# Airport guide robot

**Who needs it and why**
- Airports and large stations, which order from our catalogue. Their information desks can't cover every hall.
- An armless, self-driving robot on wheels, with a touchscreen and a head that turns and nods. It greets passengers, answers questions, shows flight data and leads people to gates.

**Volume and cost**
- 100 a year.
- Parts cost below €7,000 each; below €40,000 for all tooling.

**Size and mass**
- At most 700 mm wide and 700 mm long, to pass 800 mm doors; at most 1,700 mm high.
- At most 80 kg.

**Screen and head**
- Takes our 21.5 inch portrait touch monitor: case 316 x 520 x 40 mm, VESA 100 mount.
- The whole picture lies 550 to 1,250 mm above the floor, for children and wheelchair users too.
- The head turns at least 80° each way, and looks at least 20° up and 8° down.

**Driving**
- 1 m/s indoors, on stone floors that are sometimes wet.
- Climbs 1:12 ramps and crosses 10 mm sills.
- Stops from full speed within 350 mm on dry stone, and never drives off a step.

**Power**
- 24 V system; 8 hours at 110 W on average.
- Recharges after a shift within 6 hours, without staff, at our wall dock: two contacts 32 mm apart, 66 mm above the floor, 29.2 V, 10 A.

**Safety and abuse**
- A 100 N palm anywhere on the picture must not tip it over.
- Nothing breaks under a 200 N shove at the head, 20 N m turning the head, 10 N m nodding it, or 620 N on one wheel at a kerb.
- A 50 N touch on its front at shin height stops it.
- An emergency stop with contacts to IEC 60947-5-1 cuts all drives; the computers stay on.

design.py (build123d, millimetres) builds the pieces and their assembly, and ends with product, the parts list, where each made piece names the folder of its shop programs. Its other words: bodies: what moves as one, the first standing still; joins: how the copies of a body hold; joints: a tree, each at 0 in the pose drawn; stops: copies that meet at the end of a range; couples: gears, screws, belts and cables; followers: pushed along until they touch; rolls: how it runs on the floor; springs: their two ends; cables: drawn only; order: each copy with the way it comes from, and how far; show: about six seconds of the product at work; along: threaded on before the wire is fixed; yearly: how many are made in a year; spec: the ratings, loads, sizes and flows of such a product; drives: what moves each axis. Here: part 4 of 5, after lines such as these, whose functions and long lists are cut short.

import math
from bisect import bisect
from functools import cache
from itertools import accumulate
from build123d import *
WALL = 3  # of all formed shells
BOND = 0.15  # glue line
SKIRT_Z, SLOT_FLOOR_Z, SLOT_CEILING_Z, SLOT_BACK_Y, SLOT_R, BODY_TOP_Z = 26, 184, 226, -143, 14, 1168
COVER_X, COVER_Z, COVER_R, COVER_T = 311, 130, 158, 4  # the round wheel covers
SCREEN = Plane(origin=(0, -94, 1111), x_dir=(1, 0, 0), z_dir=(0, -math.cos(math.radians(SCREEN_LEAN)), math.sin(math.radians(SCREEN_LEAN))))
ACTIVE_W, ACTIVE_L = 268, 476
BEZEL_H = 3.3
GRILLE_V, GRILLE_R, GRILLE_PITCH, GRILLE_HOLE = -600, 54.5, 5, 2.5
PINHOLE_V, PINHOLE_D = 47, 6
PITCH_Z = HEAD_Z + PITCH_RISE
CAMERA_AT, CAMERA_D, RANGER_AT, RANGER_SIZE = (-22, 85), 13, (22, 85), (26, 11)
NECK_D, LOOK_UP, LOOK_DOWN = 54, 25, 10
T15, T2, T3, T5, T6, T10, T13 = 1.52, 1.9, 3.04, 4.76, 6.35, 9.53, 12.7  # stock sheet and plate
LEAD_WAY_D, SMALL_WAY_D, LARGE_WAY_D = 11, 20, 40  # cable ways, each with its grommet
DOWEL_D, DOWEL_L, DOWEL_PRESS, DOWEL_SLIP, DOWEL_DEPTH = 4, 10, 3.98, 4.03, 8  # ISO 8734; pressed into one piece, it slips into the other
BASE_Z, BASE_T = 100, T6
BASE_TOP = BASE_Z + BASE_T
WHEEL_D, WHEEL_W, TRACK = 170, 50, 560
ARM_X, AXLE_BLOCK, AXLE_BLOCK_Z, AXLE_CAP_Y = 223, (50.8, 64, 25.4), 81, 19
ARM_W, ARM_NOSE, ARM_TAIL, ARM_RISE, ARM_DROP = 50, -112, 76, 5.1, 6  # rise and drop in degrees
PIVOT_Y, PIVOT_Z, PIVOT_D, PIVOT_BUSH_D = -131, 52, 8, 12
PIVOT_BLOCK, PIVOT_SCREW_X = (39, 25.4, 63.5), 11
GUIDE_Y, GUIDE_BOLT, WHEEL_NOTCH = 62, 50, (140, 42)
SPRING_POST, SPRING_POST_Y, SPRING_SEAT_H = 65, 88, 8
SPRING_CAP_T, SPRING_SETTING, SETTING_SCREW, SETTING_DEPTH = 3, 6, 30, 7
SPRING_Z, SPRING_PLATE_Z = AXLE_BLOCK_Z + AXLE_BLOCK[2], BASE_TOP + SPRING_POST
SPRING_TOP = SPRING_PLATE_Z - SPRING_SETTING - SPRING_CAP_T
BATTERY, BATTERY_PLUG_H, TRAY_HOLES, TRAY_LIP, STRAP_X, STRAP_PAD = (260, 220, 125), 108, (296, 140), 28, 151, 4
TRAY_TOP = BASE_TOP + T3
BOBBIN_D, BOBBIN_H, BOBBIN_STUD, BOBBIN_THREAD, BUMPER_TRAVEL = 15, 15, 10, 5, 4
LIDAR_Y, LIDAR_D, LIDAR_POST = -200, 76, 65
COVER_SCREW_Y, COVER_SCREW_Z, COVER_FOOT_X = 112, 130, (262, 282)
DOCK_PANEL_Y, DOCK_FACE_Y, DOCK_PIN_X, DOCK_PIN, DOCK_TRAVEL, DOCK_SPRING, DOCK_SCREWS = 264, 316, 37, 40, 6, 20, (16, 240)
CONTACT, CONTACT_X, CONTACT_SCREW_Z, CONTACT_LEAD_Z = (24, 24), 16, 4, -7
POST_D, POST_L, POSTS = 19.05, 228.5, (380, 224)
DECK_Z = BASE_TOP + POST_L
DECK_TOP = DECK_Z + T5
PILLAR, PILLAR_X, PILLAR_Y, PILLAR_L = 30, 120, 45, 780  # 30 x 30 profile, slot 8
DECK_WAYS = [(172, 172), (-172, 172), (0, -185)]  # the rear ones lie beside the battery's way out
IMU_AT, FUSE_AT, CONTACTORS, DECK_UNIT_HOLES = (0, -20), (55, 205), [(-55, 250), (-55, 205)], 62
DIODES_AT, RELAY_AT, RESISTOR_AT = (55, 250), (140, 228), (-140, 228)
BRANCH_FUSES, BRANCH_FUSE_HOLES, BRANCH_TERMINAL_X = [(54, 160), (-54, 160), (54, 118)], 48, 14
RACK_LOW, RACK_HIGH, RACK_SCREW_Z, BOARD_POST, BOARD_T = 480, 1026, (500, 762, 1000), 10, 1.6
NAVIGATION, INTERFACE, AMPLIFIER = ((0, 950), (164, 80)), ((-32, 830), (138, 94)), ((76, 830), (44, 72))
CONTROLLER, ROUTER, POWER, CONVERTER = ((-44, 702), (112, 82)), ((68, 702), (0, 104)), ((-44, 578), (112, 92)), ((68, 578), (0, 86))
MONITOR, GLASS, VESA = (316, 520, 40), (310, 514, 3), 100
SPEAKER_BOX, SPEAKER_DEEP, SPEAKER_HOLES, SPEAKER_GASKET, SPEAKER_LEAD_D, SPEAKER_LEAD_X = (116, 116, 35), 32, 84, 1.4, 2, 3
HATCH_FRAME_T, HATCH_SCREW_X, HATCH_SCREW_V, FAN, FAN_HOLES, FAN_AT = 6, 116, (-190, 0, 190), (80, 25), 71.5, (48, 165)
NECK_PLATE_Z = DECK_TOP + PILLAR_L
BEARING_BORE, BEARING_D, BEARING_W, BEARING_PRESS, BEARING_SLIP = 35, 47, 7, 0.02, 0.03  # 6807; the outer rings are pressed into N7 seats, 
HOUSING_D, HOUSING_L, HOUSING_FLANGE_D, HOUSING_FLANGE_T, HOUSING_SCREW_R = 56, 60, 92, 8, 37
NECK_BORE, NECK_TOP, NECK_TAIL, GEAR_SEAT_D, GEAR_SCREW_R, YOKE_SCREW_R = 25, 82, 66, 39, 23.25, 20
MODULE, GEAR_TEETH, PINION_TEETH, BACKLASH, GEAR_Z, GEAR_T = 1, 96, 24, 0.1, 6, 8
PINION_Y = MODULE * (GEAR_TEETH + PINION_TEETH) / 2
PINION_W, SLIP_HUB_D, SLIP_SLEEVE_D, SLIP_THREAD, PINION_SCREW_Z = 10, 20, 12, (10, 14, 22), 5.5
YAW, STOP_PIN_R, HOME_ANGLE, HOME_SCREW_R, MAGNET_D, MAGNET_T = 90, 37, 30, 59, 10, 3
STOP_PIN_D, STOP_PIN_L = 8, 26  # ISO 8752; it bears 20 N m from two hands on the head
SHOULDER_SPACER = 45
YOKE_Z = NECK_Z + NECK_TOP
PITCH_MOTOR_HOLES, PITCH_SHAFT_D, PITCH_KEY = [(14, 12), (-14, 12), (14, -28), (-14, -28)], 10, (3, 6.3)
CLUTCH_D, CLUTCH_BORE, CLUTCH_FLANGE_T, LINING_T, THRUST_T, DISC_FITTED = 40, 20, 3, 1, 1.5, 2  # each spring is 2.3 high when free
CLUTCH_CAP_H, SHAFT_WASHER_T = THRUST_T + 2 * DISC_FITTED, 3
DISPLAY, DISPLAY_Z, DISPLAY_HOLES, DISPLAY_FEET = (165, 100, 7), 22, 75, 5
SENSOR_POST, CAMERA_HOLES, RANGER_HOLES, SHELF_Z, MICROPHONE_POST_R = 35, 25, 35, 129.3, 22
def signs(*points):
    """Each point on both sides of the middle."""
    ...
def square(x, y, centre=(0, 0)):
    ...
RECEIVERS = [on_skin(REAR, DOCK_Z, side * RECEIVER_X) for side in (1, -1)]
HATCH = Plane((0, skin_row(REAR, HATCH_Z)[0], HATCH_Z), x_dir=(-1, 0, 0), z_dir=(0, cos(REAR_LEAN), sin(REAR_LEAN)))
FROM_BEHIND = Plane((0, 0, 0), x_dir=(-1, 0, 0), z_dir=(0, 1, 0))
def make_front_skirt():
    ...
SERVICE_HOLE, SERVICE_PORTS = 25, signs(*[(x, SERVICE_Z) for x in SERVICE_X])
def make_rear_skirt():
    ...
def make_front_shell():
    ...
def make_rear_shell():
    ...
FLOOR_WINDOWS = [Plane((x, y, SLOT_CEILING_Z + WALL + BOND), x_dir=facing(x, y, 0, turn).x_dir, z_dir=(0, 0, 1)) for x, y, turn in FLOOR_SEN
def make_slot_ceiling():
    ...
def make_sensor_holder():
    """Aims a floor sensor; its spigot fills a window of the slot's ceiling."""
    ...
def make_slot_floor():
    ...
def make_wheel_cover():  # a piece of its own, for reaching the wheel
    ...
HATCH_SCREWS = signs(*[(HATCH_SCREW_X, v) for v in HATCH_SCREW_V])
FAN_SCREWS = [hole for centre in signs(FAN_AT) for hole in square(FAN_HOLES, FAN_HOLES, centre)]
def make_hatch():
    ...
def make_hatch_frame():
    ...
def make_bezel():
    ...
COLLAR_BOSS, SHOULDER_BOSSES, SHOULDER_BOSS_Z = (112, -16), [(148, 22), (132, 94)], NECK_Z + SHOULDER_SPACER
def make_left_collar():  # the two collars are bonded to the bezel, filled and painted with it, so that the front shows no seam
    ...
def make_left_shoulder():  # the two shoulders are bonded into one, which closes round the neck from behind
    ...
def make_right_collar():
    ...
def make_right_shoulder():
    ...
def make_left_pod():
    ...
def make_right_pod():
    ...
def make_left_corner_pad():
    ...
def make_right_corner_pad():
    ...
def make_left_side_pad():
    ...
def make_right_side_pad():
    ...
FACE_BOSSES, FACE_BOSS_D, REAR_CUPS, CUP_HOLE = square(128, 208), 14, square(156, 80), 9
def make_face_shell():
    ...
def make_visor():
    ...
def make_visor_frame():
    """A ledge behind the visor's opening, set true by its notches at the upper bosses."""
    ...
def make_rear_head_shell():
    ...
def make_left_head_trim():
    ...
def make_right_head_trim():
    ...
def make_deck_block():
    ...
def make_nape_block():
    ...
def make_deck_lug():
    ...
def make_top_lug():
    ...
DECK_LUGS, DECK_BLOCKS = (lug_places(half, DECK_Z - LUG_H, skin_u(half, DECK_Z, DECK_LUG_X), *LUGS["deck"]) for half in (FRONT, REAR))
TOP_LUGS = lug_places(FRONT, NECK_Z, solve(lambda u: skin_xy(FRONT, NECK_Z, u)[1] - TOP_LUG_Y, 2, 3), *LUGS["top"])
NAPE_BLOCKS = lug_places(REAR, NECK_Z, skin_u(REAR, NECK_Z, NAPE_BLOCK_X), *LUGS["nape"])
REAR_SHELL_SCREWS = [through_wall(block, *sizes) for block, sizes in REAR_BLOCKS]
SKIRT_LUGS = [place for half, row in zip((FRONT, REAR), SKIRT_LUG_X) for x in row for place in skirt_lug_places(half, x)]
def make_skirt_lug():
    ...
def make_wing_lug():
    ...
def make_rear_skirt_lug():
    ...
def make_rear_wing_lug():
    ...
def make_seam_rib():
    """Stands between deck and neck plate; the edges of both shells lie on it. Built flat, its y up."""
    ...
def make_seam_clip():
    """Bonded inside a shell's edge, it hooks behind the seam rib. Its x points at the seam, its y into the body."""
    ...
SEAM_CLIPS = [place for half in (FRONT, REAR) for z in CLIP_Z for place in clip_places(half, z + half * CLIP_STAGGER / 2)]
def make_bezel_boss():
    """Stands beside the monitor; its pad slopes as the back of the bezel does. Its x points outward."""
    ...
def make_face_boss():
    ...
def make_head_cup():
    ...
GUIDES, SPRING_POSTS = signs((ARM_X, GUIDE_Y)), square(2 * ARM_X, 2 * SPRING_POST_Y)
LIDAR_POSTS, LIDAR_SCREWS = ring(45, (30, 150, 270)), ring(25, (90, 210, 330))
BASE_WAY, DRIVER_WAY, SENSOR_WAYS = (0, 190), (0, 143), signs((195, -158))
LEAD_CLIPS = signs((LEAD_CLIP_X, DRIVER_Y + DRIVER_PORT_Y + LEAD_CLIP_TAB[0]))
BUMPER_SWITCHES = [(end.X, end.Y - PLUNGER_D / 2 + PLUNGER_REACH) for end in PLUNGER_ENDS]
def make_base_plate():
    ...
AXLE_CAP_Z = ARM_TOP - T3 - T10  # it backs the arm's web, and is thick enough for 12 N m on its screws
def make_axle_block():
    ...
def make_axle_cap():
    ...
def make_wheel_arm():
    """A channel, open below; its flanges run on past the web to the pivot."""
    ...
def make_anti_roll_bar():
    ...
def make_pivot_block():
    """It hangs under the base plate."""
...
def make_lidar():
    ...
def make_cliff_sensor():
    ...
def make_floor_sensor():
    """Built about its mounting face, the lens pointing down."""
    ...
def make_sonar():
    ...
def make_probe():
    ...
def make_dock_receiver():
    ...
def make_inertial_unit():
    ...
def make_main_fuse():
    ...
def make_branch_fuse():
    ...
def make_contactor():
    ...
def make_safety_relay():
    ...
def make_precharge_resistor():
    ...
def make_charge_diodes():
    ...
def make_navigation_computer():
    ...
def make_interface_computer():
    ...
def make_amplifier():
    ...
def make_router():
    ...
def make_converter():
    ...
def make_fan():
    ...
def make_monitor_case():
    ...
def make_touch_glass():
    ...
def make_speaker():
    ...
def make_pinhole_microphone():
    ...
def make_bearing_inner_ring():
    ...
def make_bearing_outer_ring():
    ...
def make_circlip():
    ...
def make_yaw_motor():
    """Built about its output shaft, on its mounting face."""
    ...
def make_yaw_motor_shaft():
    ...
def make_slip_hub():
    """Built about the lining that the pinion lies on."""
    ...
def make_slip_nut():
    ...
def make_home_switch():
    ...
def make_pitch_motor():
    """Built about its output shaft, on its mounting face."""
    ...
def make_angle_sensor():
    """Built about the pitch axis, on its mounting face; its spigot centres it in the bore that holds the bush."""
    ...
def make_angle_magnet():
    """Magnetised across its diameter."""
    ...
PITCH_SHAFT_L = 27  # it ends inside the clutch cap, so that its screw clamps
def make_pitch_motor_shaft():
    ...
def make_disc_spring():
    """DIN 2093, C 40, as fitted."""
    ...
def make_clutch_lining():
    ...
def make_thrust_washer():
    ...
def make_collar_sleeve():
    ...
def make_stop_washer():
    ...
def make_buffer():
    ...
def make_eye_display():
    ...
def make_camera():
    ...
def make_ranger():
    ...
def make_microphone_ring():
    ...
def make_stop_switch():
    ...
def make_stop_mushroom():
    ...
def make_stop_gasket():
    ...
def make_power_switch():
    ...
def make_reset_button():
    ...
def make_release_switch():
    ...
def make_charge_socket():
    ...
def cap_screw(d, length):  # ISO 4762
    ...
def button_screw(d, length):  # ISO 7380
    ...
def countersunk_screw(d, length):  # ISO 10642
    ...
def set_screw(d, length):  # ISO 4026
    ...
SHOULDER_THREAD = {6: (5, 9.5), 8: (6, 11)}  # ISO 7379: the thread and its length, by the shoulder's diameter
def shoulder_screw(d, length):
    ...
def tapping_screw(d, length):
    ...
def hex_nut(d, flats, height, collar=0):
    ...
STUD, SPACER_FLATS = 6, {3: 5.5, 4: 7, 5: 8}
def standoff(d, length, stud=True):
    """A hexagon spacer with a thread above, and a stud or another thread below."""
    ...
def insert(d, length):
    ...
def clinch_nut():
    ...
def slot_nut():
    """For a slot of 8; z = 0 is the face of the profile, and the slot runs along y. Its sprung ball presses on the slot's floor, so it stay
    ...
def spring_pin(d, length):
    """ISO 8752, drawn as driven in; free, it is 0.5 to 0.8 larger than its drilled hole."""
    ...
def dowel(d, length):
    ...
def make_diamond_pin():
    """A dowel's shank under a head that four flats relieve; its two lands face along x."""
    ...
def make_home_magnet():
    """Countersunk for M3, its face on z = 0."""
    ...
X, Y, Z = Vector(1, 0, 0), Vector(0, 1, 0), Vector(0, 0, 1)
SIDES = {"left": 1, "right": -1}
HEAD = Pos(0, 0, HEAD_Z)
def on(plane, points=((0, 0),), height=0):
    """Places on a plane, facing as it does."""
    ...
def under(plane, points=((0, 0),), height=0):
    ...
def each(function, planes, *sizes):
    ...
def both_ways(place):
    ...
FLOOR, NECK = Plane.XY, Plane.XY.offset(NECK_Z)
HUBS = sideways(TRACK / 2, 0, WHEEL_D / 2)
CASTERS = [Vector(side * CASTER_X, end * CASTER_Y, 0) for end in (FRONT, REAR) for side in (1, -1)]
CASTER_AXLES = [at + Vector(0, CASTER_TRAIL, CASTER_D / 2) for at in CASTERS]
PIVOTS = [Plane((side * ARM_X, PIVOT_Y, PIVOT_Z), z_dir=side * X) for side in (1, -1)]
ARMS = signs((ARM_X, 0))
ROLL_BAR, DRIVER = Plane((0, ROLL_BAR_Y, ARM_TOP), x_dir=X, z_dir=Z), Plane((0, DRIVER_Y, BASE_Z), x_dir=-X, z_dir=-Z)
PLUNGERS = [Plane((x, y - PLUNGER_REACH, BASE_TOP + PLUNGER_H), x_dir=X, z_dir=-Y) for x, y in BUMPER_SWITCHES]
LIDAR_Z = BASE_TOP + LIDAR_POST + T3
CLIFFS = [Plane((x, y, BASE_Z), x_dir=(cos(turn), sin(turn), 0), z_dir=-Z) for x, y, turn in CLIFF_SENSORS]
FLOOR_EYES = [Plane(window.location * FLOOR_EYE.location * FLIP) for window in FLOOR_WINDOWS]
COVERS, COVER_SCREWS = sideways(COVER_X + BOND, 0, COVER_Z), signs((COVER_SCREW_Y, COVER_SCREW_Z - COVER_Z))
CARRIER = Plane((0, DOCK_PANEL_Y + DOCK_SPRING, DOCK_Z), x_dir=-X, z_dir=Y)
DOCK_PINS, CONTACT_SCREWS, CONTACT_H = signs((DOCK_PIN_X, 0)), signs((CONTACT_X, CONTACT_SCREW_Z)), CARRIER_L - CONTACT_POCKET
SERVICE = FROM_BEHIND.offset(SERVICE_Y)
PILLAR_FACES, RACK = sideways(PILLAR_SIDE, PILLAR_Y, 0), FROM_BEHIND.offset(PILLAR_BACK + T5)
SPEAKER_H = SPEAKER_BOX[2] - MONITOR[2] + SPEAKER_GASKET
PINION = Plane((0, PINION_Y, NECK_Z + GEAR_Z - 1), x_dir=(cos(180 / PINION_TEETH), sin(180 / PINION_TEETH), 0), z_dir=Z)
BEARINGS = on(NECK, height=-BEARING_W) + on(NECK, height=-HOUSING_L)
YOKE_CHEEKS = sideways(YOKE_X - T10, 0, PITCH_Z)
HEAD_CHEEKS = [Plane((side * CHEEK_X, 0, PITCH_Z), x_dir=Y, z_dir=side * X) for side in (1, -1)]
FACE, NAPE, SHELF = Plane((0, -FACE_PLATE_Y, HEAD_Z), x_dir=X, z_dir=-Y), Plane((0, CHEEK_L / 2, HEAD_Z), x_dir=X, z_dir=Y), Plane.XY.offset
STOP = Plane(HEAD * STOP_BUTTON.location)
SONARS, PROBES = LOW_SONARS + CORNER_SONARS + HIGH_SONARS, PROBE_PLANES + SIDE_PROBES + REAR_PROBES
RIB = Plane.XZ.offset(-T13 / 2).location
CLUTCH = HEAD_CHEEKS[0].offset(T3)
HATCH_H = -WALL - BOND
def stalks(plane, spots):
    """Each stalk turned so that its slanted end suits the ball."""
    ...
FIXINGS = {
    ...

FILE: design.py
    "rear shell": ("Button screw M4x10", each(on, REAR_SHELL_SCREWS)),
    "collar inserts": ("Insert M4x8", under(FLOOR, signs(COLLAR_BOSS), SHOULDER_BOSS_Z)),
    "collars": ("Cap screw M4x55", under(NECK, signs(COLLAR_BOSS), -T5)),
    "shoulder inserts": ("Insert M4x8", under(FLOOR, signs(*SHOULDER_BOSSES), SHOULDER_BOSS_Z)),
    "shoulder posts": ("Spacer M4x45", under(FLOOR, signs(*SHOULDER_BOSSES), SHOULDER_BOSS_Z)),
    "shoulders": ("Button screw M4x12", under(NECK, signs(*SHOULDER_BOSSES), -T5)),
    "bezel inserts": ("Insert M4x8", under(SCREEN, BEZEL_BOSSES, -MONITOR[2])),
    "bezel": ("Button screw M4x12", under(SCREEN, BEZEL_BOSSES, SCREEN_PLATE_H - T2)),
    "wheel covers": ("Countersunk screw M4x10", each(on, COVERS, COVER_SCREWS, COVER_T)),
    "hatch inserts": ("Insert M4x6", on(HATCH, HATCH_SCREWS, HATCH_H)),
    "fans": ("Button screw M4x35", on(HATCH, FAN_SCREWS, -BOND)),
    "fan nuts": ("Lock nut M4", under(HATCH, FAN_SCREWS, HATCH_H - FAN[1])),
    "hatch": ("Button screw M4x8", on(HATCH, HATCH_SCREWS, -BOND)),
}


def seats(kind):
    return [place for name, places in FIXINGS.values() if name == kind for place in places]


def at(places, piece):
    return [place * piece for place in places]


if __name__ == "__main__":
    assembly = Compound(children=[
        Pos(0, 0, BASE_Z) * make_base_plate(),  # Base plate-1
        *at(on(FLOOR, ARMS, AXLE_BLOCK_Z), make_axle_block()),  # Axle block
        *at(on(FLOOR, ARMS, AXLE_CAP_Z), make_axle_cap()),  # Axle cap
        *at(each(on, HUBS), make_hub_stator()),  # Hub stator
        *at(each(on, HUBS), make_hub_rotor()),  # Hub rotor
        *at(each(on, HUBS, [(0, 0)], -WHEEL_W / 2), make_tyre()),  # Tyre
        *at(map(Pos, CASTERS), make_caster_plate()),  # Caster plate
        *at(map(Pos, CASTERS), make_caster_fork()),  # Caster fork
        *at([Pos(axle) * Rot(0, 90, 0) for axle in CASTER_AXLES], make_caster_wheel()),  # Caster wheel
        *at(on(FLOOR, ARMS), make_wheel_arm()),  # Wheel arm
        ROLL_BAR.location * make_anti_roll_bar(),  # Anti-roll bar-1
        *at(on(FLOOR, signs((ARM_X, PIVOT_Y)), BASE_Z), make_pivot_block()),  # Pivot block
        *at(each(on, PIVOTS, [(0, 0)], PIVOT_BLOCK[0] / 2) + each(under, PIVOTS, [(0, 0)], -PIVOT_BLOCK[0] / 2), make_pivot_bush()),  # Pivot bush
        *at(on(FLOOR, ARMS, SPRING_Z), make_wheel_spring()),  # Wheel spring
        *at(on(FLOOR, ARMS, SPRING_Z), make_spring_seat()),  # Spring seat
        *at(on(FLOOR, ARMS, SPRING_TOP), make_spring_cap()),  # Spring cap
        *at(on(FLOOR, ARMS, SPRING_PLATE_Z), make_spring_plate()),  # Spring plate
        *at(under(FLOOR, GUIDES, BASE_Z) + on(FLOOR, GUIDES, BASE_Z - GUIDE_BOLT), make_stop_washer()),  # Stop washer
        DRIVER.location * make_wheel_driver(),  # Wheel driver-1
        *at(under(FLOOR, LEAD_CLIPS, BASE_Z - BOARD_POST), make_lead_clip()),  # Lead clip
        *at(each(on, SKIRT_LUGS[:4]), make_bumper_bobbin()),  # Bumper bobbin
        *at(each(on, SKIRT_LUGS[:4], [(0, 0)], BOBBIN_H), make_bobbin_stud()),  # Bobbin stud
        *at(on(FLOOR, BUMPER_SWITCHES, BASE_TOP), make_bumper_switch()),  # Bumper switch
        *at(each(on, PLUNGERS), make_bumper_plunger()),  # Bumper plunger
        *at(each(on, CLIFFS), make_cliff_sensor()),  # Cliff sensor
        Pos(0, LIDAR_Y, LIDAR_Z - T3) * make_lidar_plate(),  # Lidar plate-1
        Pos(0, LIDAR_Y, LIDAR_Z) * make_lidar(),  # Lidar-1
        Pos() * make_slot_wall(),  # Slot wall-1
        *at([place for y in (COVER_SCREW_Y, -COVER_SCREW_Y) for place in both_ways(Pos(0, y, BASE_TOP))], make_cover_bracket()),  # Cover bracket
        Pos() * make_dock_bracket(),  # Dock bracket-1
        CARRIER.location * make_dock_carrier(),  # Dock carrier-1
        *at(on(CARRIER, signs((CONTACT_X, 0)), CONTACT_H), make_dock_contact()),  # Dock contact
        *at(on(CARRIER, DOCK_PINS, -DOCK_SPRING), make_dock_spring()),  # Dock spring
        Pos() * make_service_panel(),  # Service panel-1
        on(SERVICE, SERVICE_PORTS)[0] * make_power_switch(),  # Power switch-1
        on(SERVICE, SERVICE_PORTS)[1] * make_reset_button(),  # Reset button-1
        on(SERVICE, SERVICE_PORTS)[2] * make_release_switch(),  # Release switch-1
        on(SERVICE, SERVICE_PORTS)[3] * make_charge_socket(),  # Charge socket-1
        Pos(0, 0, TRAY_TOP - T3) * make_battery_tray(),  # Battery tray-1
        Pos(0, 0, TRAY_TOP) * make_battery(),  # Battery-1
        Pos(0, 0, TRAY_TOP) * make_battery_strap(),  # Battery strap-1
        Pos(0, 0, TRAY_TOP + BATTERY[2] + STRAP_PAD) * make_strap_pad(),  # Strap pad-1
        *at(on(FLOOR, square(*POSTS), BASE_TOP), make_deck_post()),  # Deck post
        Pos(0, 0, DECK_Z) * make_deck(),  # Deck-1
        *at(on(FLOOR, [BASE_WAY, DRIVER_WAY], BASE_Z), grommet(LARGE_WAY_D, BASE_T, 2.5)),  # Base grommet
        *at(on(FLOOR, SENSOR_WAYS, BASE_Z), grommet(SMALL_WAY_D, BASE_T, 1.5)),  # Sensor grommet
        *at(on(FLOOR, DECK_WAYS, DECK_Z), grommet(LARGE_WAY_D, T5, 2.5)),  # Large grommet
        *at(on(RACK, RACK_WAYS, -T5) + on(NECK, [NECK_WAY], -T5), grommet(SMALL_WAY_D, T5, 1.5)),  # Small grommet
        FROM_BEHIND.location * Pos(0, SLOT_WALL_WAY[0], SLOT_BACK_Y) * grommet(SLOT_WALL_WAY[1], T15, 2),  # Wall grommet-1
        Pos(0, 0, YOKE_Z) * grommet(NECK_BORE, T5, 1.2),  # Neck grommet-1
        *at(on(CARRIER, signs((CONTACT_X, CONTACT_LEAD_Z)), -DOCK_SPRING - T3) + on(FACE, (CAMERA_AT, RANGER_AT), -T3) + on(SHELF, height=-T3), grommet(LEAD_WAY_D, T3, 1.5)),  # Lead grommet
        Pos(*IMU_AT, DECK_TOP) * make_inertial_unit(),  # Inertial unit-1

        Pos(*FUSE_AT, DECK_TOP) * make_main_fuse(),  # Main fuse-1
        Pos(*BRANCH_FUSES[0], DECK_TOP) * make_branch_fuse(),  # Board fuse-1
        Pos(*BRANCH_FUSES[1], DECK_TOP) * make_branch_fuse(),  # Neck fuse-1
        Pos(*BRANCH_FUSES[2], DECK_TOP) * make_branch_fuse(),  # Charge fuse-1
        *at(on(FLOOR, CONTACTORS, DECK_TOP), make_contactor()),  # Contactor
        Pos(*RESISTOR_AT, DECK_TOP) * make_precharge_resistor(),  # Precharge resistor-1
        Pos(*RELAY_AT, DECK_TOP) * make_safety_relay(),  # Safety relay-1
        Pos(*DIODES_AT, DECK_TOP) * make_charge_diodes(),  # Charge diodes-1
        *at(on(FLOOR, PILLARS, DECK_TOP), make_pillar()),  # Pillar
        *at(both_ways(Pos(PILLAR_SIDE, PILLAR_Y, DECK_TOP)), make_gusset()),  # Gusset
        *at([RIB, Rot(0, 0, 180) * RIB], make_seam_rib()),  # Seam rib
        RACK.offset(-T5).location * make_rack_panel(),  # Rack panel-1
        RACK.location * make_lead_comb(),  # Lead comb-1
        RACK.location * Pos(NAVIGATION[0]) * make_navigation_computer(),  # Navigation computer-1
        RACK.location * Pos(ROUTER[0]) * make_router(),  # Router-1
        RACK.location * Pos(CONVERTER[0]) * make_converter(),  # Converter-1
        RACK.location * Pos(*INTERFACE[0], BOARD_POST) * make_interface_computer(),  # Interface computer-1
        RACK.location * Pos(*AMPLIFIER[0], BOARD_POST) * make_amplifier(),  # Amplifier-1
        RACK.location * Pos(*CONTROLLER[0], BOARD_POST) * make_controller_board(),  # Controller board-1
        RACK.location * Pos(*POWER[0], BOARD_POST) * make_power_board(),  # Power board-1
        Pos() * make_left_screen_support(),  # Left screen support-1
        Pos() * make_right_screen_support(),  # Right screen support-1
        SCREEN.location * Pos(0, 0, SCREEN_PLATE_H) * make_screen_plate(),  # Screen plate-1
        SCREEN.location * Pos(0, -ACTIVE_L / 2) * make_monitor_case(),  # Monitor-1
        SCREEN.location * Pos(0, -ACTIVE_L / 2) * make_touch_glass(),  # Touch glass-1
        SCREEN.location * Pos(0, GRILLE_V, -MONITOR[2]) * make_speaker_box(),  # Speaker box-1
        SCREEN.location * Pos(0, GRILLE_V, SPEAKER_H - SPEAKER_GASKET) * make_speaker_gasket(),  # Speaker gasket-1
        SCREEN.location * Pos(0, GRILLE_V, SPEAKER_H) * make_speaker(),  # Speaker-1
        Pos(0, 0, NECK_PLATE_Z) * make_neck_plate(),  # Neck plate-1
        NECK.location * make_neck_housing(),  # Neck housing-1
        *at(BEARINGS, make_bearing_outer_ring()),  # Bearing outer ring
        *at(BEARINGS, make_bearing_inner_ring()),  # Bearing inner ring
        NECK.location * Pos(0, 0, BEARING_W - HOUSING_L) * make_bearing_spacer(),  # Bearing spacer-1
        NECK.location * make_neck_shaft(),  # Neck shaft-1
        NECK.location * Pos(0, 0, -HOUSING_L - 1.5) * make_circlip(),  # Circlip-1
        NECK.location * Pos(0, 0, GEAR_Z) * make_yaw_gear(),  # Yaw gear-1
        under(NECK, MAGNET_AT, GEAR_Z)[0] * make_home_magnet(),  # Home magnet-1
        NECK.location * Rot(0, 0, HOME_ANGLE) * make_home_switch(),  # Home switch-1
        Pos(0, PINION_Y, NECK_PLATE_Z) * make_yaw_motor(),  # Yaw motor-1
        PINION.location * Pos(0, 0, NECK_PLATE_Z - PINION.origin.Z) * make_yaw_motor_shaft(),  # Yaw motor shaft-1
        PINION.location * make_yaw_pinion(),  # Yaw pinion-1
        PINION.location * make_slip_hub(),  # Slip hub-1
        PINION.location * make_slip_nut(),  # Slip nut-1
        Pos(0, 0, YOKE_Z) * make_yoke_base(),  # Yoke base-1
        *at(each(on, YOKE_CHEEKS), make_yoke_cheek()),  # Yoke cheek
        *at(each(on, YOKE_CHEEKS, [(0, 0)], T10), make_trunnion_bush()),  # Trunnion bush
        Pos(0, 0, PITCH_Z) * make_neck_shield(),  # Neck shield-1
        YOKE_CHEEKS[0].location * make_pitch_motor(),  # Pitch motor-1
        YOKE_CHEEKS[0].location * make_pitch_motor_shaft(),  # Pitch motor shaft-1
        HEAD_CHEEKS[0].location * make_left_head_cheek(),  # Left head cheek-1
        HEAD_CHEEKS[1].location * make_right_head_cheek(),  # Right head cheek-1
        HEAD_CHEEKS[1].location * Pos(0, 0, T3) * make_trunnion(),  # Trunnion-1
        HEAD_CHEEKS[1].location * Pos(0, 0, T3 + TRUNNION_TIP) * make_angle_magnet(),  # Angle magnet-1
        YOKE_CHEEKS[1].location * make_angle_sensor(),  # Angle sensor-1
        CLUTCH.location * make_drive_trunnion(),  # Drive trunnion-1
        CLUTCH.location * Pos(0, 0, -T3 - LINING_T) * make_clutch_lining(),  # Clutch lining-1
        CLUTCH.location * make_thrust_washer(),  # Thrust washer-1
        *at(on(CLUTCH, height=THRUST_T) + under(CLUTCH, height=CLUTCH_CAP_H), make_disc_spring()),  # Disc spring
        CLUTCH.location * Pos(0, 0, CLUTCH_CAP_H) * make_clutch_cap(),  # Clutch cap-1
        HEAD * make_face_plate(),  # Face plate-1
        FACE.location * Pos(0, DISPLAY_Z) * make_eye_display(),  # Eye display-1
        FACE.location * Pos(0, DISPLAY_Z, DISPLAY_FEET + DISPLAY[2]) * make_display_mask(),  # Display mask-1
        FACE.location * Pos(*CAMERA_AT, SENSOR_POST) * make_camera(),  # Camera-1
        FACE.location * Pos(*RANGER_AT, SENSOR_POST) * make_ranger(),  # Ranger-1
        SHELF.location * Pos(0, 0, SENSOR_POST) * make_microphone_ring(),  # Microphone ring-1
        SHELF.location * Pos(0, 0, SENSOR_POST + BOARD_T) * make_microphone_gasket(),  # Microphone gasket-1
        HEAD * make_face_shell(),  # Face shell-1
        HEAD * make_visor(),  # Visor-1
        HEAD * make_visor_frame(),  # Visor frame-1
        *at(stalks(FACE, FACE_BOSSES), make_face_boss()),  # Face boss
        HEAD * make_rear_head_shell(),  # Rear head shell-1
        *at(stalks(NAPE, REAR_CUPS), make_head_cup()),  # Head cup
        HEAD * make_left_head_trim(),  # Left head trim-1
        HEAD * make_right_head_trim(),  # Right head trim-1
        STOP.location * make_stop_switch(),  # Stop switch-1
        STOP.location * make_stop_mushroom(),  # Stop mushroom-1
        STOP.location * Pos(0, 0, -0.8) * make_stop_gasket(),  # Stop gasket-1
        Pos() * make_front_skirt(),  # Front skirt-1
        Pos() * make_rear_skirt(),  # Rear skirt-1
        *at(each(on, SKIRT_LUGS[:2]), make_skirt_lug()),  # Skirt lug
        *at(each(on, SKIRT_LUGS[2:4]), make_wing_lug()),  # Wing lug
        *at(each(on, SKIRT_LUGS[4:6]), make_rear_skirt_lug()),  # Rear skirt lug
        *at(each(on, SKIRT_LUGS[6:]), make_rear_wing_lug()),  # Rear wing lug
        Pos() * make_left_corner_pad(),  # Left corner pad-1
        Pos() * make_right_corner_pad(),  # Right corner pad-1
        Pos() * make_left_side_pad(),  # Left side pad-1
        Pos() * make_right_side_pad(),  # Right side pad-1
        *at(each(on, PROBES), make_probe()),  # Range probe
        *at(each(on, SONARS), make_sonar()),  # Sonar
        *at(each(on, RECEIVERS), make_dock_receiver()),  # Dock receiver
        Pos(0, 0, SLOT_FLOOR_Z - WALL) * make_slot_floor(),  # Slot floor-1
        Pos(0, 0, SLOT_CEILING_Z) * make_slot_ceiling(),  # Slot ceiling-1
        *at(each(on, FLOOR_WINDOWS), make_sensor_holder()),  # Sensor holder
        *at(each(on, FLOOR_EYES), make_floor_sensor()),  # Floor sensor
        Pos() * make_front_shell(),  # Front shell-1
        Pos() * make_rear_shell(),  # Rear shell-1
        *at(each(on, DECK_LUGS), make_deck_lug()),  # Deck lug
        *at(each(on, TOP_LUGS), make_top_lug()),  # Top lug
        *at(each(on, DECK_BLOCKS), make_deck_block()),  # Deck block
        *at(each(on, NAPE_BLOCKS), make_nape_block()),  # Nape block
        *at(each(on, SEAM_CLIPS), make_seam_clip()),  # Seam clip
        Pos() * make_left_collar(),  # Left collar-1
        Pos() * make_right_collar(),  # Right collar-1
        *at(on(NECK, signs(COLLAR_BOSS)), make_collar_sleeve()),  # Collar sleeve
        Pos() * make_left_shoulder(),  # Left shoulder-1
        Pos() * make_right_shoulder(),  # Right shoulder-1
        SCREEN.location * make_bezel(),  # Bezel-1
        *at([SCREEN.location * Pos(x, v, -MONITOR[2]) * Rot(0, 0, 0 if x > 0 else 180) for x, v in BEZEL_BOSSES], make_bezel_boss()),  # Bezel boss
        SCREEN.location * Pos(0, PINHOLE_V, BEZEL_H - WALL) * make_pinhole_microphone(),  # Pinhole microphone-1
        Pos() * make_left_pod(),  # Left pod-1
        Pos() * make_right_pod(),  # Right pod-1
        *at(each(on, COVERS), make_wheel_cover()),  # Wheel cover
        HATCH.location * Pos(0, 0, HATCH_H - HATCH_FRAME_T) * make_hatch_frame(),  # Hatch frame-1
        HATCH.location * Pos(0, 0, HATCH_H) * make_hatch(),  # Hatch-1
        *at(on(HATCH, signs(FAN_AT), HATCH_H - FAN[1]), make_fan()),  # Fan
        *at(seats("Cap screw M4x55"), cap_screw(4, 55)),  # Cap screw M4x55
        *at(seats("Cap screw M5x12"), cap_screw(5, 12)),  # Cap screw M5x12
        *at(seats("Cap screw M5x16"), cap_screw(5, 16)),  # Cap screw M5x16
        *at(seats("Cap screw M5x20"), cap_screw(5, 20)),  # Cap screw M5x20
        *at(seats("Cap screw M6x16"), cap_screw(6, 16)),  # Cap screw M6x16
        *at(seats("Cap screw M6x30"), cap_screw(6, SETTING_SCREW)),  # Cap screw M6x30
        *at(seats("Cap screw M8x25"), cap_screw(8, 25)),  # Cap screw M8x25
        *at(seats("Cap screw M8x30"), cap_screw(8, 30)),  # Cap screw M8x30
        *at(seats("Button screw M3x6"), button_screw(3, 6)),  # Button screw M3x6
        *at(seats("Button screw M3x8"), button_screw(3, 8)),  # Button screw M3x8
        *at(seats("Button screw M3x16"), button_screw(3, 16)),  # Button screw M3x16
        *at(seats("Button screw M4x8"), button_screw(4, 8)),  # Button screw M4x8
        *at(seats("Button screw M4x10"), button_screw(4, 10)),  # Button screw M4x10
        *at(seats("Button screw M4x12"), button_screw(4, 12)),  # Button screw M4x12
        *at(seats("Button screw M4x16"), button_screw(4, 16)),  # Button screw M4x16
        *at(seats("Button screw M4x35"), button_screw(4, 35)),  # Button screw M4x35
        *at(seats("Button screw M6x10"), button_screw(6, 10)),  # Button screw M6x10
        *at(seats("Button screw M6x12"), button_screw(6, 12)),  # Button screw M6x12
        *at(seats("Button screw M6x16"), button_screw(6, 16)),  # Button screw M6x16
        *at(seats("Button screw M6x25"), button_screw(6, 25)),  # Button screw M6x25
        *at(seats("Countersunk screw M3x8"), countersunk_screw(3, 8)),  # Countersunk screw M3x8
        *at(seats("Countersunk screw M4x10"), countersunk_screw(4, 10)),  # Countersunk screw M4x10
        *at(seats("Set screw M3x3"), set_screw(3, 3)),  # Set screw M3x3
        *at(seats("Tapping screw"), tapping_screw(3.5, 13)),  # Tapping screw
        *at(seats("Pivot bolt"), shoulder_screw(PIVOT_D, ARM_W)),  # Pivot bolt
        *at(seats("Guide bolt"), shoulder_screw(8, GUIDE_BOLT)),  # Guide bolt
        *at(seats("Dock bolt"), shoulder_screw(6, DOCK_PIN)),  # Dock bolt
        *at(seats("Nut M6"), hex_nut(6, 10, 5.2)),  # Nut M6
        *at(seats("Lock nut M4"), hex_nut(4, 7, 3.2, 1.8)),  # Lock nut M4
        *at(seats("Lock nut M5"), hex_nut(5, 8, 4.7, 1.5)),  # Lock nut M5
        *at(seats("Lock nut M6"), hex_nut(6, 10, 5.2, 1.8)),  # Lock nut M6
        *at(seats("Panel nut M19"), hex_nut(19, 22, 3)),  # Panel nut M19
        *at(seats("Panel nut M22"), hex_nut(22, 27, 4)),  # Panel nut M22
        *at(seats("Wide washer"), tube(16, 4.3, 1)),  # Wide washer
        *at(seats("Shaft washer"), tube(16, 4.3, SHAFT_WASHER_T)),  # Shaft washer
        *at(seats("Slot nut"), slot_nut()),  # Slot nut
        *at(seats("Clinch nut M4"), clinch_nut()),  # Clinch nut M4
        *at(seats("Insert M3x6"), insert(3, 6)),  # Insert M3x6
        *at(seats("Insert M4x6"), insert(4, 6)),  # Insert M4x6
        *at(seats("Insert M4x8"), insert(4, 8)),  # Insert M4x8
        *at(seats("Spacer M3x10"), standoff(3, BOARD_POST)),  # Spacer M3x10
        *at(seats("Spacer M3x35"), standoff(3, SENSOR_POST)),  # Spacer M3x35
        *at(seats("Spacer M3x65"), standoff(3, LIDAR_POST)),  # Spacer M3x65
        *at(seats("Spacer M4x45"), standoff(4, SHOULDER_SPACER)),  # Spacer M4x45
        *at(seats("Spacer M5x65"), standoff(5, SPRING_POST, stud=False)),  # Spacer M5x65
        *at(seats("Dowel"), dowel(DOWEL_D, DOWEL_L)),  # Dowel
        *at(seats("Diamond pin"), make_diamond_pin()),  # Diamond pin
        *at(seats("Stop pin"), spring_pin(STOP_PIN_D, STOP_PIN_L)),  # Stop pin
        *at(seats("Buffer"), make_buffer()),  # Buffer
    ])


# ================================================================ the product
def copies(name, *numbers):
    return [f"{name}-{n}" for n in numbers or [1]]


def first(name, count):
    return copies(name, *range(1, count + 1))


def fixings(group, side=None):
    """The copies of one group of fixings with their seats, or those of them on one side of the middle."""
    kind, places = FIXINGS[group]
    groups = list(FIXINGS)
    before = sum(len(FIXINGS[earlier][1]) for earlier in groups[:groups.index(group)] if FIXINGS[earlier][0] == kind)
    return {f"{kind}-{before + k}": place for k, place in enumerate(places, 1) if side is None or place.position.dot(side) > 0}


def named(*groups, side=None):
    return [name for group in groups for name in fixings(group, side)]


def outward(place):
    return Plane(place).z_dir


def xyz(vector):
    return [round(value, 4) for value in Vector(vector)]


def put(names, way=Z, travel=60):
    names = [names] if isinstance(names, str) else names
    return [{"put": [name if name[0] == "@" or name[-1].isdigit() else f"{name}-1" for name in names], "from": xyz(way), "travel": travel}]


def fit(*groups, side=None, travel=None):
    """Steps that drive the fixings of each group, those that go the same way together."""
    order = []
    for group in groups:
        ways = {}
        for name, place in fixings(group, side).items():
            ways.setdefault(tuple(xyz(outward(place))), []).append(name)
        order += [step for way, names in ways.items() for step in put(names, way, travel or FIXING_TRAVEL.get(FIXINGS[group][0], 20))]
    return order


def along(names, *moves):
    """A step whose way in has corners, listed from its place outward."""
    return [{"put": names, "path": [xyz(move) for move in moves]}]


def aside(name, *steps_):
    return [{"group": name, "steps": [step for some in steps_ for step in some]}]


def both(name, ways=(X, -X), travel=60, start=1):
    return [step for k, way in enumerate(ways, start) for step in put(f"{name}-{k}", way, travel)]


FIXING_TRAVEL = {"Stop pin": 30, "Cap screw M6x30": 35, "Cap screw M8x25": 30, "Cap screw M8x30": 35, "Button screw M4x35": 40, "Button screw M6x25": 30, "Pivot bolt": 105, "Guide bolt": 65, "Dock bolt": 65, "Panel nut M19": 32, "Panel nut M22": 45}


def made(material, finish, *names):
    return {name: {"folder": name.lower().replace(" ", "_").replace("-", "_"), "material": material, "finish": finish} for name in names}


def bought(name, grams, material, finish, *threads):
    return {"bought": name, "grams": grams, "material": material, "finish": finish, **({"threads": [t for some in threads for t in some]} if threads else {})}


PITCH = {3: 0.5, 4: 0.7, 5: 0.8, 6: 1, 8: 1.25, 10: 1, 19: 1, 22: 1.5}


def thread(male, d, start, end, points=((0, 0),)):
    return [{"male": male, "d": d, "pitch": PITCH[d], "from": [x, y, start], "to": [x, y, end]} for x, y in points]


def spacer(d, length, stud=True):
    ends, foot = ("male and female", thread(True, d, 0, -STUD)) if stud else ("female at both ends", thread(False, d, 0, 2.4 * d))
    return bought(f"hexagon spacer M{d} x {length}, {ends}", round(SPACER_FLATS[d] ** 2 * length / 150, 1), "brass C360", "nickel", foot, thread(False, d, length, length - 2.4 * d))


def shoulder_bolt(d, length):
    size, tail = SHOULDER_THREAD[d]
    return bought(f"shoulder screw ISO 7379 {d} x {length}", round(d * d * (length + 18) / 162), "alloy steel 42CrMo4", "blackened steel", thread(True, size, -length, -length - tail))


STEEL, SHEET_ALLOY, BAR_ALLOY = "mild steel S235", "aluminium 5052-H32", "aluminium 6061-T6"
WHITE, GREY = "#f2f2ee paint", "#50545c paint"
HUB_MOTOR = "hub servo motor 24 V 200 W with encoder, spring brake and 170 mm tyre"
CASTER, BEARING = "swivel plate caster 75 mm, polyurethane tread, 70 kg", "sealed ball bearing 6807-2RS, 35 x 47 x 7"
YAW_MOTOR, PITCH_MOTOR = "gear motor 37 mm 24 V 6 W, 131:1, with Hall encoder", "self-locking worm gear motor 24 V 10 W, 3 N m at 5 rpm, with encoder"
MONITOR_UNIT, STOP_UNIT = "open-frame touch monitor 21.5 inch 12 V 22 W", "emergency stop button 22 mm, two NC contacts 24 V 3 A"
BOBBIN, BUMPER_UNIT = "rubber bobbin mount 15 x 15, 40 Shore A, M4 stud and M4 hole", "plunger limit switch, two positive-opening NC contacts 24 V 3 A, opens at 1.5 of 6 mm"

PIECES = {
    **made("ABS", WHITE, "Front skirt", "Rear skirt", "Front shell", "Rear shell", "Face shell", "Rear head shell", "Slot floor", "Slot ceiling", "Wheel cover", "Hatch"),
    **made("ABS", GREY, "Bezel"),
    **made("PC", "#0b0b0d plastic", "Visor"),  # smoked sheet that lets the eyes shine through
    **made("ABS", "white plastic", "Hatch frame", "Skirt lug", "Wing lug", "Rear skirt lug", "Rear wing lug", "Deck lug", "Top lug", "Deck block", "Nape block", "Seam clip", "Bezel boss", "Face boss", "Head cup"),
    **made("PA12", GREY, "Left collar", "Right collar", "Left shoulder", "Right shoulder", "Left pod", "Right pod", "Left head trim", "Right head trim"),
    **made("PA12", WHITE, "Left corner pad", "Right corner pad", "Left side pad", "Right side pad"),
    **made("PA12", "black plastic", "Speaker box", "Dock carrier", "Neck shield", "Sensor holder", "Visor frame"),
    **made(STEEL, "black paint", "Base plate", "Battery tray", "Battery strap"),
    **made(STEEL, "zinc steel", "Wheel arm", "Clutch cap", "Cover bracket", "Dock bracket", "Service panel", "Gusset", "Left screen support", "Right screen support"),
    **made("structural steel S355", "zinc steel", "Axle cap", "Anti-roll bar", "Spring plate", "Yoke base"),
    **made(SHEET_ALLOY, "aluminium", "Lidar plate", "Deck", "Rack panel", "Screen plate", "Neck plate", "Left head cheek", "Right head cheek", "Face plate"),
    **made(SHEET_ALLOY, WHITE, "Slot wall"),
    **made(BAR_ALLOY, "aluminium", "Axle block", "Pivot block", "Spring seat", "Spring cap", "Deck post", "Neck housing", "Bearing spacer", "Yoke cheek", "Seam rib"),
    **made(BAR_ALLOY, "black aluminium", "Neck shaft"),
    **made(BAR_ALLOY, "dark grey aluminium", "Yaw gear"),
    **made("aluminium 6063-T6", "aluminium", "Pillar"),
    **made("stainless steel 303", "stainless steel", "Trunnion", "Drive trunnion", "Yaw pinion"),
    **made("phosphor bronze", "bronze", "Pivot bush", "Trunnion bush"),
    **made("spring steel", "zinc steel", "Wheel spring", "Dock spring"),
    **made("copper", "nickel", "Dock contact"),
    **made("foam", "black foam", "Strap pad", "Speaker gasket", "Display mask", "Microphone gasket"),
    **made("rubber EPDM", "black rubber", "Lead comb"),
    **made("FR4", "green plastic", "Power board", "Controller board"),
    "Hub stator": bought(HUB_MOTOR, 1800, "steel C45", "steel"),
    "Hub rotor": bought(HUB_MOTOR, 1350, "aluminium A380", "black paint"),
    "Tyre": bought(HUB_MOTOR, 450, "rubber", "black rubber"),
    "Caster plate": bought(CASTER, 110, STEEL, "zinc steel"),
    "Caster fork": bought(CASTER, 110, STEEL, "zinc steel"),
    "Caster wheel": bought(CASTER, 80, "PA6", "grey plastic"),
    "Stop washer": bought("rubber buffer washer 7.7 x 18 x 4", 1, "rubber NBR", "black rubber"),
    "Wheel driver": bought("two-channel hub servo driver 20-36 V, 15 A a channel and 30 A peak, IP54, CAN, with regulated brake outputs and a brake release input", 430, BAR_ALLOY, "black paint"),
    "Lead clip": bought("rubber-lined P-clip for an 8 mm cable", 4, STEEL, "zinc steel"),
    "Bumper bobbin": bought(BOBBIN, 5, "rubber", "black rubber", thread(False, 4, 0, BOBBIN_THREAD)),
    "Bobbin stud": bought(BOBBIN, 3, STEEL, "zinc steel", thread(True, 4, 0, BOBBIN_STUD)),
    "Bumper switch": bought(BUMPER_UNIT, 40, "PA6-GF30", "yellow plastic"),
    "Bumper plunger": bought(BUMPER_UNIT, 4, "stainless steel 303", "stainless steel"),
    "Battery": bought("LiFePO4 pack 25.6 V 40 Ah with protection board, thermistor, CAN gauge, on/off input, 50 A outlet, 20 A charge port and fused 3 A auxiliary outlet", 8000, "ABS", "blue plastic"),
    "Main fuse": bought("MIDI fuse 40 A 32 V in its covered holder", 45, "PA6-GF30", "black plastic"),
    "Board fuse": bought("blade fuse 10 A 32 V in its covered holder", 20, "PA6-GF30", "black plastic"),
    "Neck fuse": bought("blade fuse 5 A 32 V in its covered holder", 20, "PA6-GF30", "black plastic"),
    "Charge fuse": bought("blade fuse 15 A 32 V in its covered holder", 20, "PA6-GF30", "black plastic"),
    "Charge diodes": bought("ideal diode module, two inputs, 60 V 30 A, 3 mOhm", 70, BAR_ALLOY, "black paint"),
    "Contactor": bought("DC contactor 50 A with mirror contact, coil 24 V 2 W", 190, "PA6-GF30", "black plastic"),
    "Precharge resistor": bought("wirewound resistor 22 ohm 50 W in its aluminium case", 30, BAR_ALLOY, "aluminium"),
    "Safety relay": bought("two-channel safety relay 24 V 2 W with monitored reset, feedback input, two 6 A safety contacts, a third that closes 1 s late, and a signal contact", 160, "PA6", "yellow plastic"),
    "Converter": bought("DC converter 18-36 V to 12 V 10 A", 280, BAR_ALLOY, "aluminium"),
    "Power switch": bought("latching push switch 19 mm, 36 V 3 A", 22, "stainless steel 304", "stainless steel", thread(True, 19, 0, -14)),
    "Reset button": bought("momentary push switch 19 mm, 24 V 3 A", 22, "stainless steel 304", "stainless steel", thread(True, 19, 0, -14)),
    "Release switch": bought("key switch 19 mm, one NO and one NC contact, 36 V 3 A", 30, "zinc", "nickel", thread(True, 19, 0, -14)),
    "Charge socket": bought("charging socket 19 mm, 15 A, with a contact that its plug opens", 18, "zinc", "nickel", thread(True, 19, 0, -14)),
    "Navigation computer": bought("fanless computer 9-36 V 20 W with CAN", 850, BAR_ALLOY, "black paint"),
    "Interface computer": bought("Android board 12 V 10 W with two display outputs", 160, "FR4", "green plastic"),
    "Amplifier": bought("audio amplifier module 24 V 15 W", 50, "FR4", "blue plastic"),
    "Router": bought("Wi-Fi and 4G router 9-36 V 4 W", 180, BAR_ALLOY, "black paint"),
    "Inertial unit": bought("inertial measuring unit, USB 5 V", 60, BAR_ALLOY, "orange paint"),
    "Lidar": bought("laser scanner 25 m, USB 5 V 2 W", 190, "PC", "black plastic", thread(False, 3, 0, 7, LIDAR_SCREWS)),
    "Cliff sensor": bought("infrared distance sensor 5 V", 4, "ABS", "black plastic"),
    "Floor sensor": bought("time-of-flight sensor 2 m, 100 Hz, 5 V, RS-485", 6, "ABS", "black plastic"),
    "Dock receiver": bought("infrared beacon receiver 20 mm 5 V, RS-485", 8, "ABS", "black plastic"),
    "Sonar": bought("ultrasonic head 16 mm 5 V, RS-485", 5, "ABS", "black plastic"),
    "Range probe": bought("ultrasonic probe 20 mm 5 V, RS-485", 10, "ABS", "black plastic"),

    **{f"{name} grommet": bought(f"open grommet, {hole} mm hole", round(hole * hole / 300, 1), "rubber EPDM", "black rubber")
       for name, hole in (("Base", LARGE_WAY_D), ("Sensor", SMALL_WAY_D), ("Large", LARGE_WAY_D), ("Small", SMALL_WAY_D), ("Wall", SLOT_WALL_WAY[1]), ("Neck", NECK_BORE), ("Lead", LEAD_WAY_D))},
    "Fan": bought("fan 80 x 25, 24 V 2 W", 80, "PBT-GF30", "black plastic"),
    "Monitor": bought(MONITOR_UNIT, 3400, STEEL, "black paint", thread(False, 4, -MONITOR[2], 10 - MONITOR[2], square(VESA, VESA))),
    "Touch glass": bought(MONITOR_UNIT, 1190, "glass", "#7fb2e0 plastic"),
    "Speaker": bought("loudspeaker 100 mm, 8 ohm 15 W", 330, STEEL, "black paint"),
    "Pinhole microphone": bought("electret microphone 6 mm in its holder", 1, "ABS", "black plastic"),
    "Bearing outer ring": bought(BEARING, 16, "bearing steel 100Cr6", "steel"),
    "Bearing inner ring": bought(BEARING, 13, "bearing steel 100Cr6", "steel"),
    "Circlip": {**bought("circlip DIN 471 35 x 1.5", 4, "spring steel", "blackened steel"), "flexible": True},
    "Stop pin": bought("slotted spring pin ISO 8752 8 x 26", 6, "spring steel", "blackened steel"),
    "Home magnet": bought("neodymium ring magnet 10 x 3, countersunk for M3", 1.4, "sintered steel", "nickel"),
    "Home switch": bought("Hall switch 5 V, flange mounted", 2, "PBT-GF30", "black plastic"),
    "Yaw motor": bought(YAW_MOTOR, 200, STEEL, "zinc steel", thread(False, 3, 0, -6, YAW_MOTOR_HOLES)),
    "Yaw motor shaft": bought(YAW_MOTOR, 10, "steel C45", "steel"),
    "Slip hub": bought("slip hub 20 mm, 0.3 to 1.5 N m, bore 6, with its lining", 16, "steel C45", "blackened steel", thread(True, SLIP_THREAD[0], PINION_W + 1, SLIP_THREAD[2]),
                       [{"male": False, "d": 3, "pitch": PITCH[3], "from": [SLIP_SLEEVE_D / 2, 0, PINION_SCREW_Z], "to": [3, 0, PINION_SCREW_Z]}]),
    "Slip nut": bought("self-locking adjusting nut M10 x 1 with disc spring and lining, for a slip hub 20 mm", 12, "steel C45", "blackened steel", thread(False, SLIP_THREAD[0], SLIP_THREAD[1], SLIP_THREAD[1] + 5)),
    "Clutch lining": bought("friction washer 20.3 x 40 x 1", 2, "phenolic laminate", "brown plastic"),
    "Thrust washer": bought("steel-backed PTFE thrust washer 20.3 x 42 x 1.5", 12, STEEL, "steel"),
    "Disc spring": bought("disc spring DIN 2093 C 40, 40 x 20.4 x 1", 7, "spring steel", "blackened steel"),
    "Dowel": bought("dowel pin ISO 8734 4 m6 x 10", 1, "bearing steel 100Cr6", "steel"),
    "Diamond pin": bought("diamond locating pin 4 x 10, hardened, shank m6, head g6", 0.8, "bearing steel 100Cr6", "steel"),
    "Collar sleeve": bought("round spacer 4.3 x 8 x 45", 4.5, BAR_ALLOY, "aluminium"),
    "Pitch motor": bought(PITCH_MOTOR, 360, "zinc", "zinc steel", thread(False, 4, 0, -9, PITCH_MOTOR_HOLES)),
    "Pitch motor shaft": bought(PITCH_MOTOR, 28, "steel C45", "steel", thread(False, 4, PITCH_SHAFT_L, PITCH_SHAFT_L - 12)),
    "Angle sensor": bought("absolute magnetic angle sensor 3.3 V, 12 bit, PWM output", 20, "PBT-GF30", "black plastic", thread(False, 4, 0, -9, PITCH_MOTOR_HOLES[2:])),
    "Angle magnet": {"bought": "MAGNET 6x3"},
    "Buffer": bought("rubber sleeve 7.7 x 12 x 12", 1, "rubber NBR", "black rubber"),
    "Eye display": bought("display 7 inch, HDMI, 5 V 3 W", 190, "glass", "black plastic", thread(False, 3, 0, 7, square(DISPLAY_HOLES, DISPLAY_HOLES))),
    "Camera": bought("camera module, USB 5 V", 12, "ABS", "black plastic"),
    "Ranger": bought("time-of-flight sensor, USB 5 V", 8, "ABS", "black plastic"),
    "Microphone ring": bought("array of eight microphones, USB 5 V", 18, "FR4", "green plastic"),
    "Stop switch": bought(STOP_UNIT, 30, "PA6", "yellow plastic", thread(True, 22, 0.9, -16)),
    "Stop mushroom": bought(STOP_UNIT, 10, "PA6", "red plastic"),
    "Stop gasket": bought("panel gasket 22 x 30", 1, "rubber NBR", "black rubber"),
    **{f"Cap screw {size}": {"bought": f"ISO4762 {size}"} for size in ("M4x55", "M5x12", "M5x16", "M5x20", "M6x16", "M6x30", "M8x25", "M8x30")},
    **{f"Button screw {size}": {"bought": f"ISO7380 {size}"} for size in ("M3x6", "M3x8", "M3x16", "M4x8", "M4x10", "M4x12", "M4x16", "M4x35", "M6x10", "M6x12", "M6x16", "M6x25")},
    **{f"Countersunk screw {size}": {"bought": f"ISO10642 {size}"} for size in ("M3x8", "M4x10")},
    **{f"Lock nut {size}": {"bought": f"ISO10511 {size}"} for size in ("M4", "M5", "M6")},
    **{f"Insert {size}": {"bought": f"INSERT {size}"} for size in ("M3x6", "M4x6", "M4x8")},
    **{f"Spacer M{d}x{length}": spacer(d, length) for d, length in ((3, BOARD_POST), (3, SENSOR_POST), (3, LIDAR_POST), (4, SHOULDER_SPACER))},
    f"Spacer M5x{SPRING_POST}": spacer(5, SPRING_POST, stud=False),
    **{f"Panel nut M{d}": bought(f"panel nut M{d} x {PITCH[d]}", 4, "brass C360", "nickel", thread(False, d, 0, height)) for d, height in ((19, 3), (22, 4))},
    "Nut M6": {"bought": "ISO4032 M6"},
    "Set screw M3x3": {"bought": "ISO4026 M3x3"},
    "Tapping screw": {"bought": "TAPPING 3.5x13"},
    "Clinch nut M4": {"bought": "CLINCH M4"},
    "Wide washer": bought("wide washer 4.3 x 16 x 1", 1.5, STEEL, "zinc steel"),
    "Shaft washer": bought("thick washer 4.3 x 16 x 3", 4.4, "steel C45", "zinc steel"),
    "Slot nut": bought("T-slot nut M6 with spring ball, for slot 8", 11, "steel C45", "zinc steel", thread(False, 6, -0.6, -7)),
    "Pivot bolt": shoulder_bolt(PIVOT_D, ARM_W),
    "Guide bolt": shoulder_bolt(8, GUIDE_BOLT),
    "Dock bolt": shoulder_bolt(6, DOCK_PIN),
}

CHEEKS = ["Left head cheek-1", "Right head cheek-1"]
COLLARS, SHOULDERS, BLOCKS = ["Left collar-1", "Right collar-1"], ["Left shoulder-1", "Right shoulder-1"], first("Deck block", 2) + first("Nape block", 2)
SKIRT_LUG_NAMES = [name for kind in ("Skirt lug", "Wing lug", "Rear skirt lug", "Rear wing lug") for name in first(kind, 2)]
ON_THE_BUMPER = ["Slot floor-1", "Left corner pad-1", "Right corner pad-1", "Left side pad-1", "Right side pad-1", *SKIRT_LUG_NAMES[:4], *first("Range probe", 8), *first("Sonar", 6)]
CASTER_NAMES = [f"{end} {side}" for end in ("front", "rear") for side in SIDES]
BODIES = {
    "chassis": ["Base plate-1"],
    **{f"{side} wheel": [f"Hub rotor-{k}", f"Tyre-{k}"] for k, side in enumerate(SIDES, 1)},
    **{f"{side} arm": [f"Wheel arm-{k}", f"Axle block-{k}", f"Axle cap-{k}", f"Hub stator-{k}", f"Spring seat-{k}",
                       *named("axle caps", "pivots", "pivot nuts", "lower seats", "roll bar", "roll bar nuts", side=X * SIDES[side])] for k, side in enumerate(SIDES, 1)},
    **{f"{name} fork": [f"Caster fork-{k}"] for k, name in enumerate(CASTER_NAMES, 1)},
    **{f"{name} caster": [f"Caster wheel-{k}"] for k, name in enumerate(CASTER_NAMES, 1)},
    "bumper": ["Front skirt-1", *ON_THE_BUMPER, *first("Bobbin stud", 4), *named("skirt inserts", side=-Y)],
    **{f"{side} plunger": [f"Bumper plunger-{k}"] for k, side in enumerate(SIDES, 1)},
    "dock carrier": ["Dock carrier-1", *first("Dock contact", 2), *named("contact inserts", "contacts")],
    "pinion": ["Yaw pinion-1", "Yaw motor shaft-1", "Slip hub-1", "Slip nut-1", *named("slip hub")],
    "neck": ["Neck shaft-1", "Bearing spacer-1", "Circlip-1", "Yaw gear-1", "Home magnet-1", "Yoke base-1", "Neck grommet-1", "Neck shield-1", "Pitch motor-1", *first("Bearing inner ring", 2), *first("Yoke cheek", 2),
             *first("Trunnion bush", 2), "Angle sensor-1", *named("gear", "magnet", "yoke dowels", "yoke diamonds", "yoke cheeks", "shield", "yoke", "pitch motor", "angle sensor", "pitch stops", "buffers")],
    "head": ["Face shell-1", "Visor-1", "Visor frame-1", "Rear head shell-1", "Left head trim-1", "Right head trim-1", "Pitch motor shaft-1", "Face plate-1", "Eye display-1", "Display mask-1", "Camera-1", "Ranger-1",
             "Microphone ring-1", "Stop switch-1", "Stop mushroom-1", "Stop gasket-1", *CHEEKS, *first("Face boss", 4), *first("Head cup", 4), *copies("Lead grommet", 3, 4, 5),
             "Microphone gasket-1", "Trunnion-1", "Angle magnet-1", "Drive trunnion-1", "Clutch lining-1", "Thrust washer-1", *first("Disc spring", 2), "Clutch cap-1",
             *named("trunnion nuts", "cup nuts", "trunnion", "shaft washer", "shaft end", "face plate nuts", "eye display", "sensor posts", "head sensors", "face plate", "face inserts", "face shell", "stop nut", "rear head shell")],
}


def joined(how, host, *names):
    return [[name, host, how] for name in names]


def set_into(group, hosts):
    """Inserts and clinch nuts, shared out evenly over their hosts."""
    names = named(group)
    return [[name, hosts[k * len(hosts) // len(names)], "press"] for k, name in enumerate(names)]  # knurled inserts are melted in, and nuts clinched


# Each screw or stud that has no lock nut and runs in metal goes in with thread locker, for which there is no join
# Glue is solvent cement between ABS pieces, epoxy under nylon, and silicone under the visor and the lips of the sensors
JOINS = [
    *joined("press", "Pivot block-1", *copies("Pivot bush", 1, 3)), *joined("press", "Pivot block-2", *copies("Pivot bush", 2, 4)),
    *[[f"Trunnion bush-{k}", f"Yoke cheek-{k}", "press"] for k in (1, 2)],
    *[join for k in (1, 2) for join in joined("press", f"Stop pin-{k + 1}", f"Yoke cheek-{k}", f"Buffer-{k}")],
    *joined("press", "Neck housing-1", "Stop pin-1", *first("Bearing outer ring", 2)),
    *joined("press", "Yoke base-1", *named("yoke dowels", "yoke diamonds")), *[join for k in (1, 2) for join in joined("press", f"Guide bolt-{k}", *copies("Stop washer", k, k + 2))],
    ["Circlip-1", "Neck shaft-1", "snap"], ["Strap pad-1", "Battery strap-1", "glue"], ["Display mask-1", "Eye display-1", "glue"],
    ["Angle magnet-1", "Trunnion-1", "glue"], ["Microphone gasket-1", "Microphone ring-1", "glue"],
    *joined("glue", "Front skirt-1", *ON_THE_BUMPER),
    *joined("glue", "Rear skirt-1", *SKIRT_LUG_NAMES[4:], *copies("Range probe", 9, 10, 11, 12), *first("Dock receiver", 2)),
    *joined("glue", "Front shell-1", "Slot ceiling-1", *copies("Sonar", 7, 8), "Left pod-1", "Right pod-1", *first("Deck lug", 2), *first("Top lug", 2), *first("Seam clip", 4)),
    *joined("glue", "Slot ceiling-1", *first("Sensor holder", 3)),
    *joined("glue", "Rear shell-1", "Hatch frame-1", *copies("Seam clip", 5, 6, 7, 8)),
    *joined("glue", "Bezel-1", "Pinhole microphone-1", *COLLARS, *first("Bezel boss", 6)), [*COLLARS, "glue"], [*SHOULDERS, "glue"],
    *joined("glue", "Face shell-1", "Visor frame-1", *first("Face boss", 4)), ["Visor-1", "Visor frame-1", "glue"],
    *joined("glue", "Rear head shell-1", "Left head trim-1", "Right head trim-1", *first("Head cup", 4)),
    *set_into("cover nuts", copies("Cover bracket", 1, 3, 4, 2)), *set_into("strap nuts", ["Battery tray-1"]),
    *set_into("support nuts", ["Left screen support-1", "Right screen support-1"] * 2),
    *set_into("trunnion nuts", CHEEKS[1:]), *set_into("cup nuts", CHEEKS), *set_into("face plate nuts", ["Face plate-1"]),
    *set_into("contact inserts", ["Dock carrier-1"]), *set_into("face inserts", first("Face boss", 4)), *set_into("skirt inserts", SKIRT_LUG_NAMES),
    *set_into("shell inserts", first("Deck lug", 2) + first("Top lug", 2)), *set_into("block inserts", BLOCKS), *set_into("block faces", BLOCKS),
    *set_into("collar inserts", COLLARS), *set_into("shoulder inserts", SHOULDERS * 2),
    *set_into("bezel inserts", first("Bezel boss", 6)), *set_into("hatch inserts", ["Hatch frame-1"]),
]


def hinge(name, parent, child, place, axis, **more):
    return {"name": name, "type": "hinge", "on": parent, "moves": child, "at": xyz(place), "axis": xyz(axis), **more}


JOINTS = [
    *[hinge(f"{side} suspension", "chassis", f"{side} arm", pivot.origin, X, range=[-ARM_DROP, ARM_RISE]) for side, pivot in zip(SIDES, PIVOTS)],  # it drops only where the floor falls away
    *[hinge(f"{side} wheel", f"{side} arm", f"{side} wheel", hub.origin, X) for side, hub in zip(SIDES, HUBS)],
    *[hinge(f"{name} swivel", "chassis", f"{name} fork", place + Z * 87, Z) for name, place in zip(CASTER_NAMES, CASTERS)],
    *[hinge(f"{name} caster", f"{name} fork", f"{name} caster", axle, X) for name, axle in zip(CASTER_NAMES, CASTER_AXLES)],
    {"name": "bumper", "type": "slide", "on": "chassis", "moves": "bumper", "at": xyz(SKIRT_LUGS[0].offset(BOBBIN_H).origin), "axis": xyz(Y), "range": [0, BUMPER_TRAVEL]},  # the four bobbins shear, and they let it give sideways too
    *[{"name": f"{side} plunger", "type": "slide", "on": "chassis", "moves": f"{side} plunger", "at": xyz(tip.origin), "axis": xyz(Y), "range": [0, 6]} for side, tip in zip(SIDES, PLUNGERS)],
    {"name": "dock", "type": "slide", "on": "chassis", "moves": "dock carrier", "at": xyz(CARRIER.origin), "axis": xyz(-Y), "range": [0, DOCK_TRAVEL]},
    hinge("head yaw", "chassis", "neck", NECK.origin, Z, range=[-YAW, YAW]),  # its stop pin meets the gear under 5 degrees further on
    hinge("yaw pinion", "chassis", "pinion", PINION.origin, Z),
    hinge("head pitch", "neck", "head", Z * PITCH_Z, -X, range=[-LOOK_DOWN, LOOK_UP]),  # its buffers meet the cheeks a degree further on
]


def normals(planes):
    return [plane.z_dir for plane in planes]


def skirt_lugs(half):
    lugs = [(name, place) for name, place in zip(SKIRT_LUG_NAMES, SKIRT_LUGS) if place.origin.Y * half > 0]
    return [step for name, place in lugs for step in put(name, -place.x_dir)] + fit("skirt inserts", side=Y * half)


AHEAD, BEHIND = SCREEN.z_dir, HATCH.z_dir
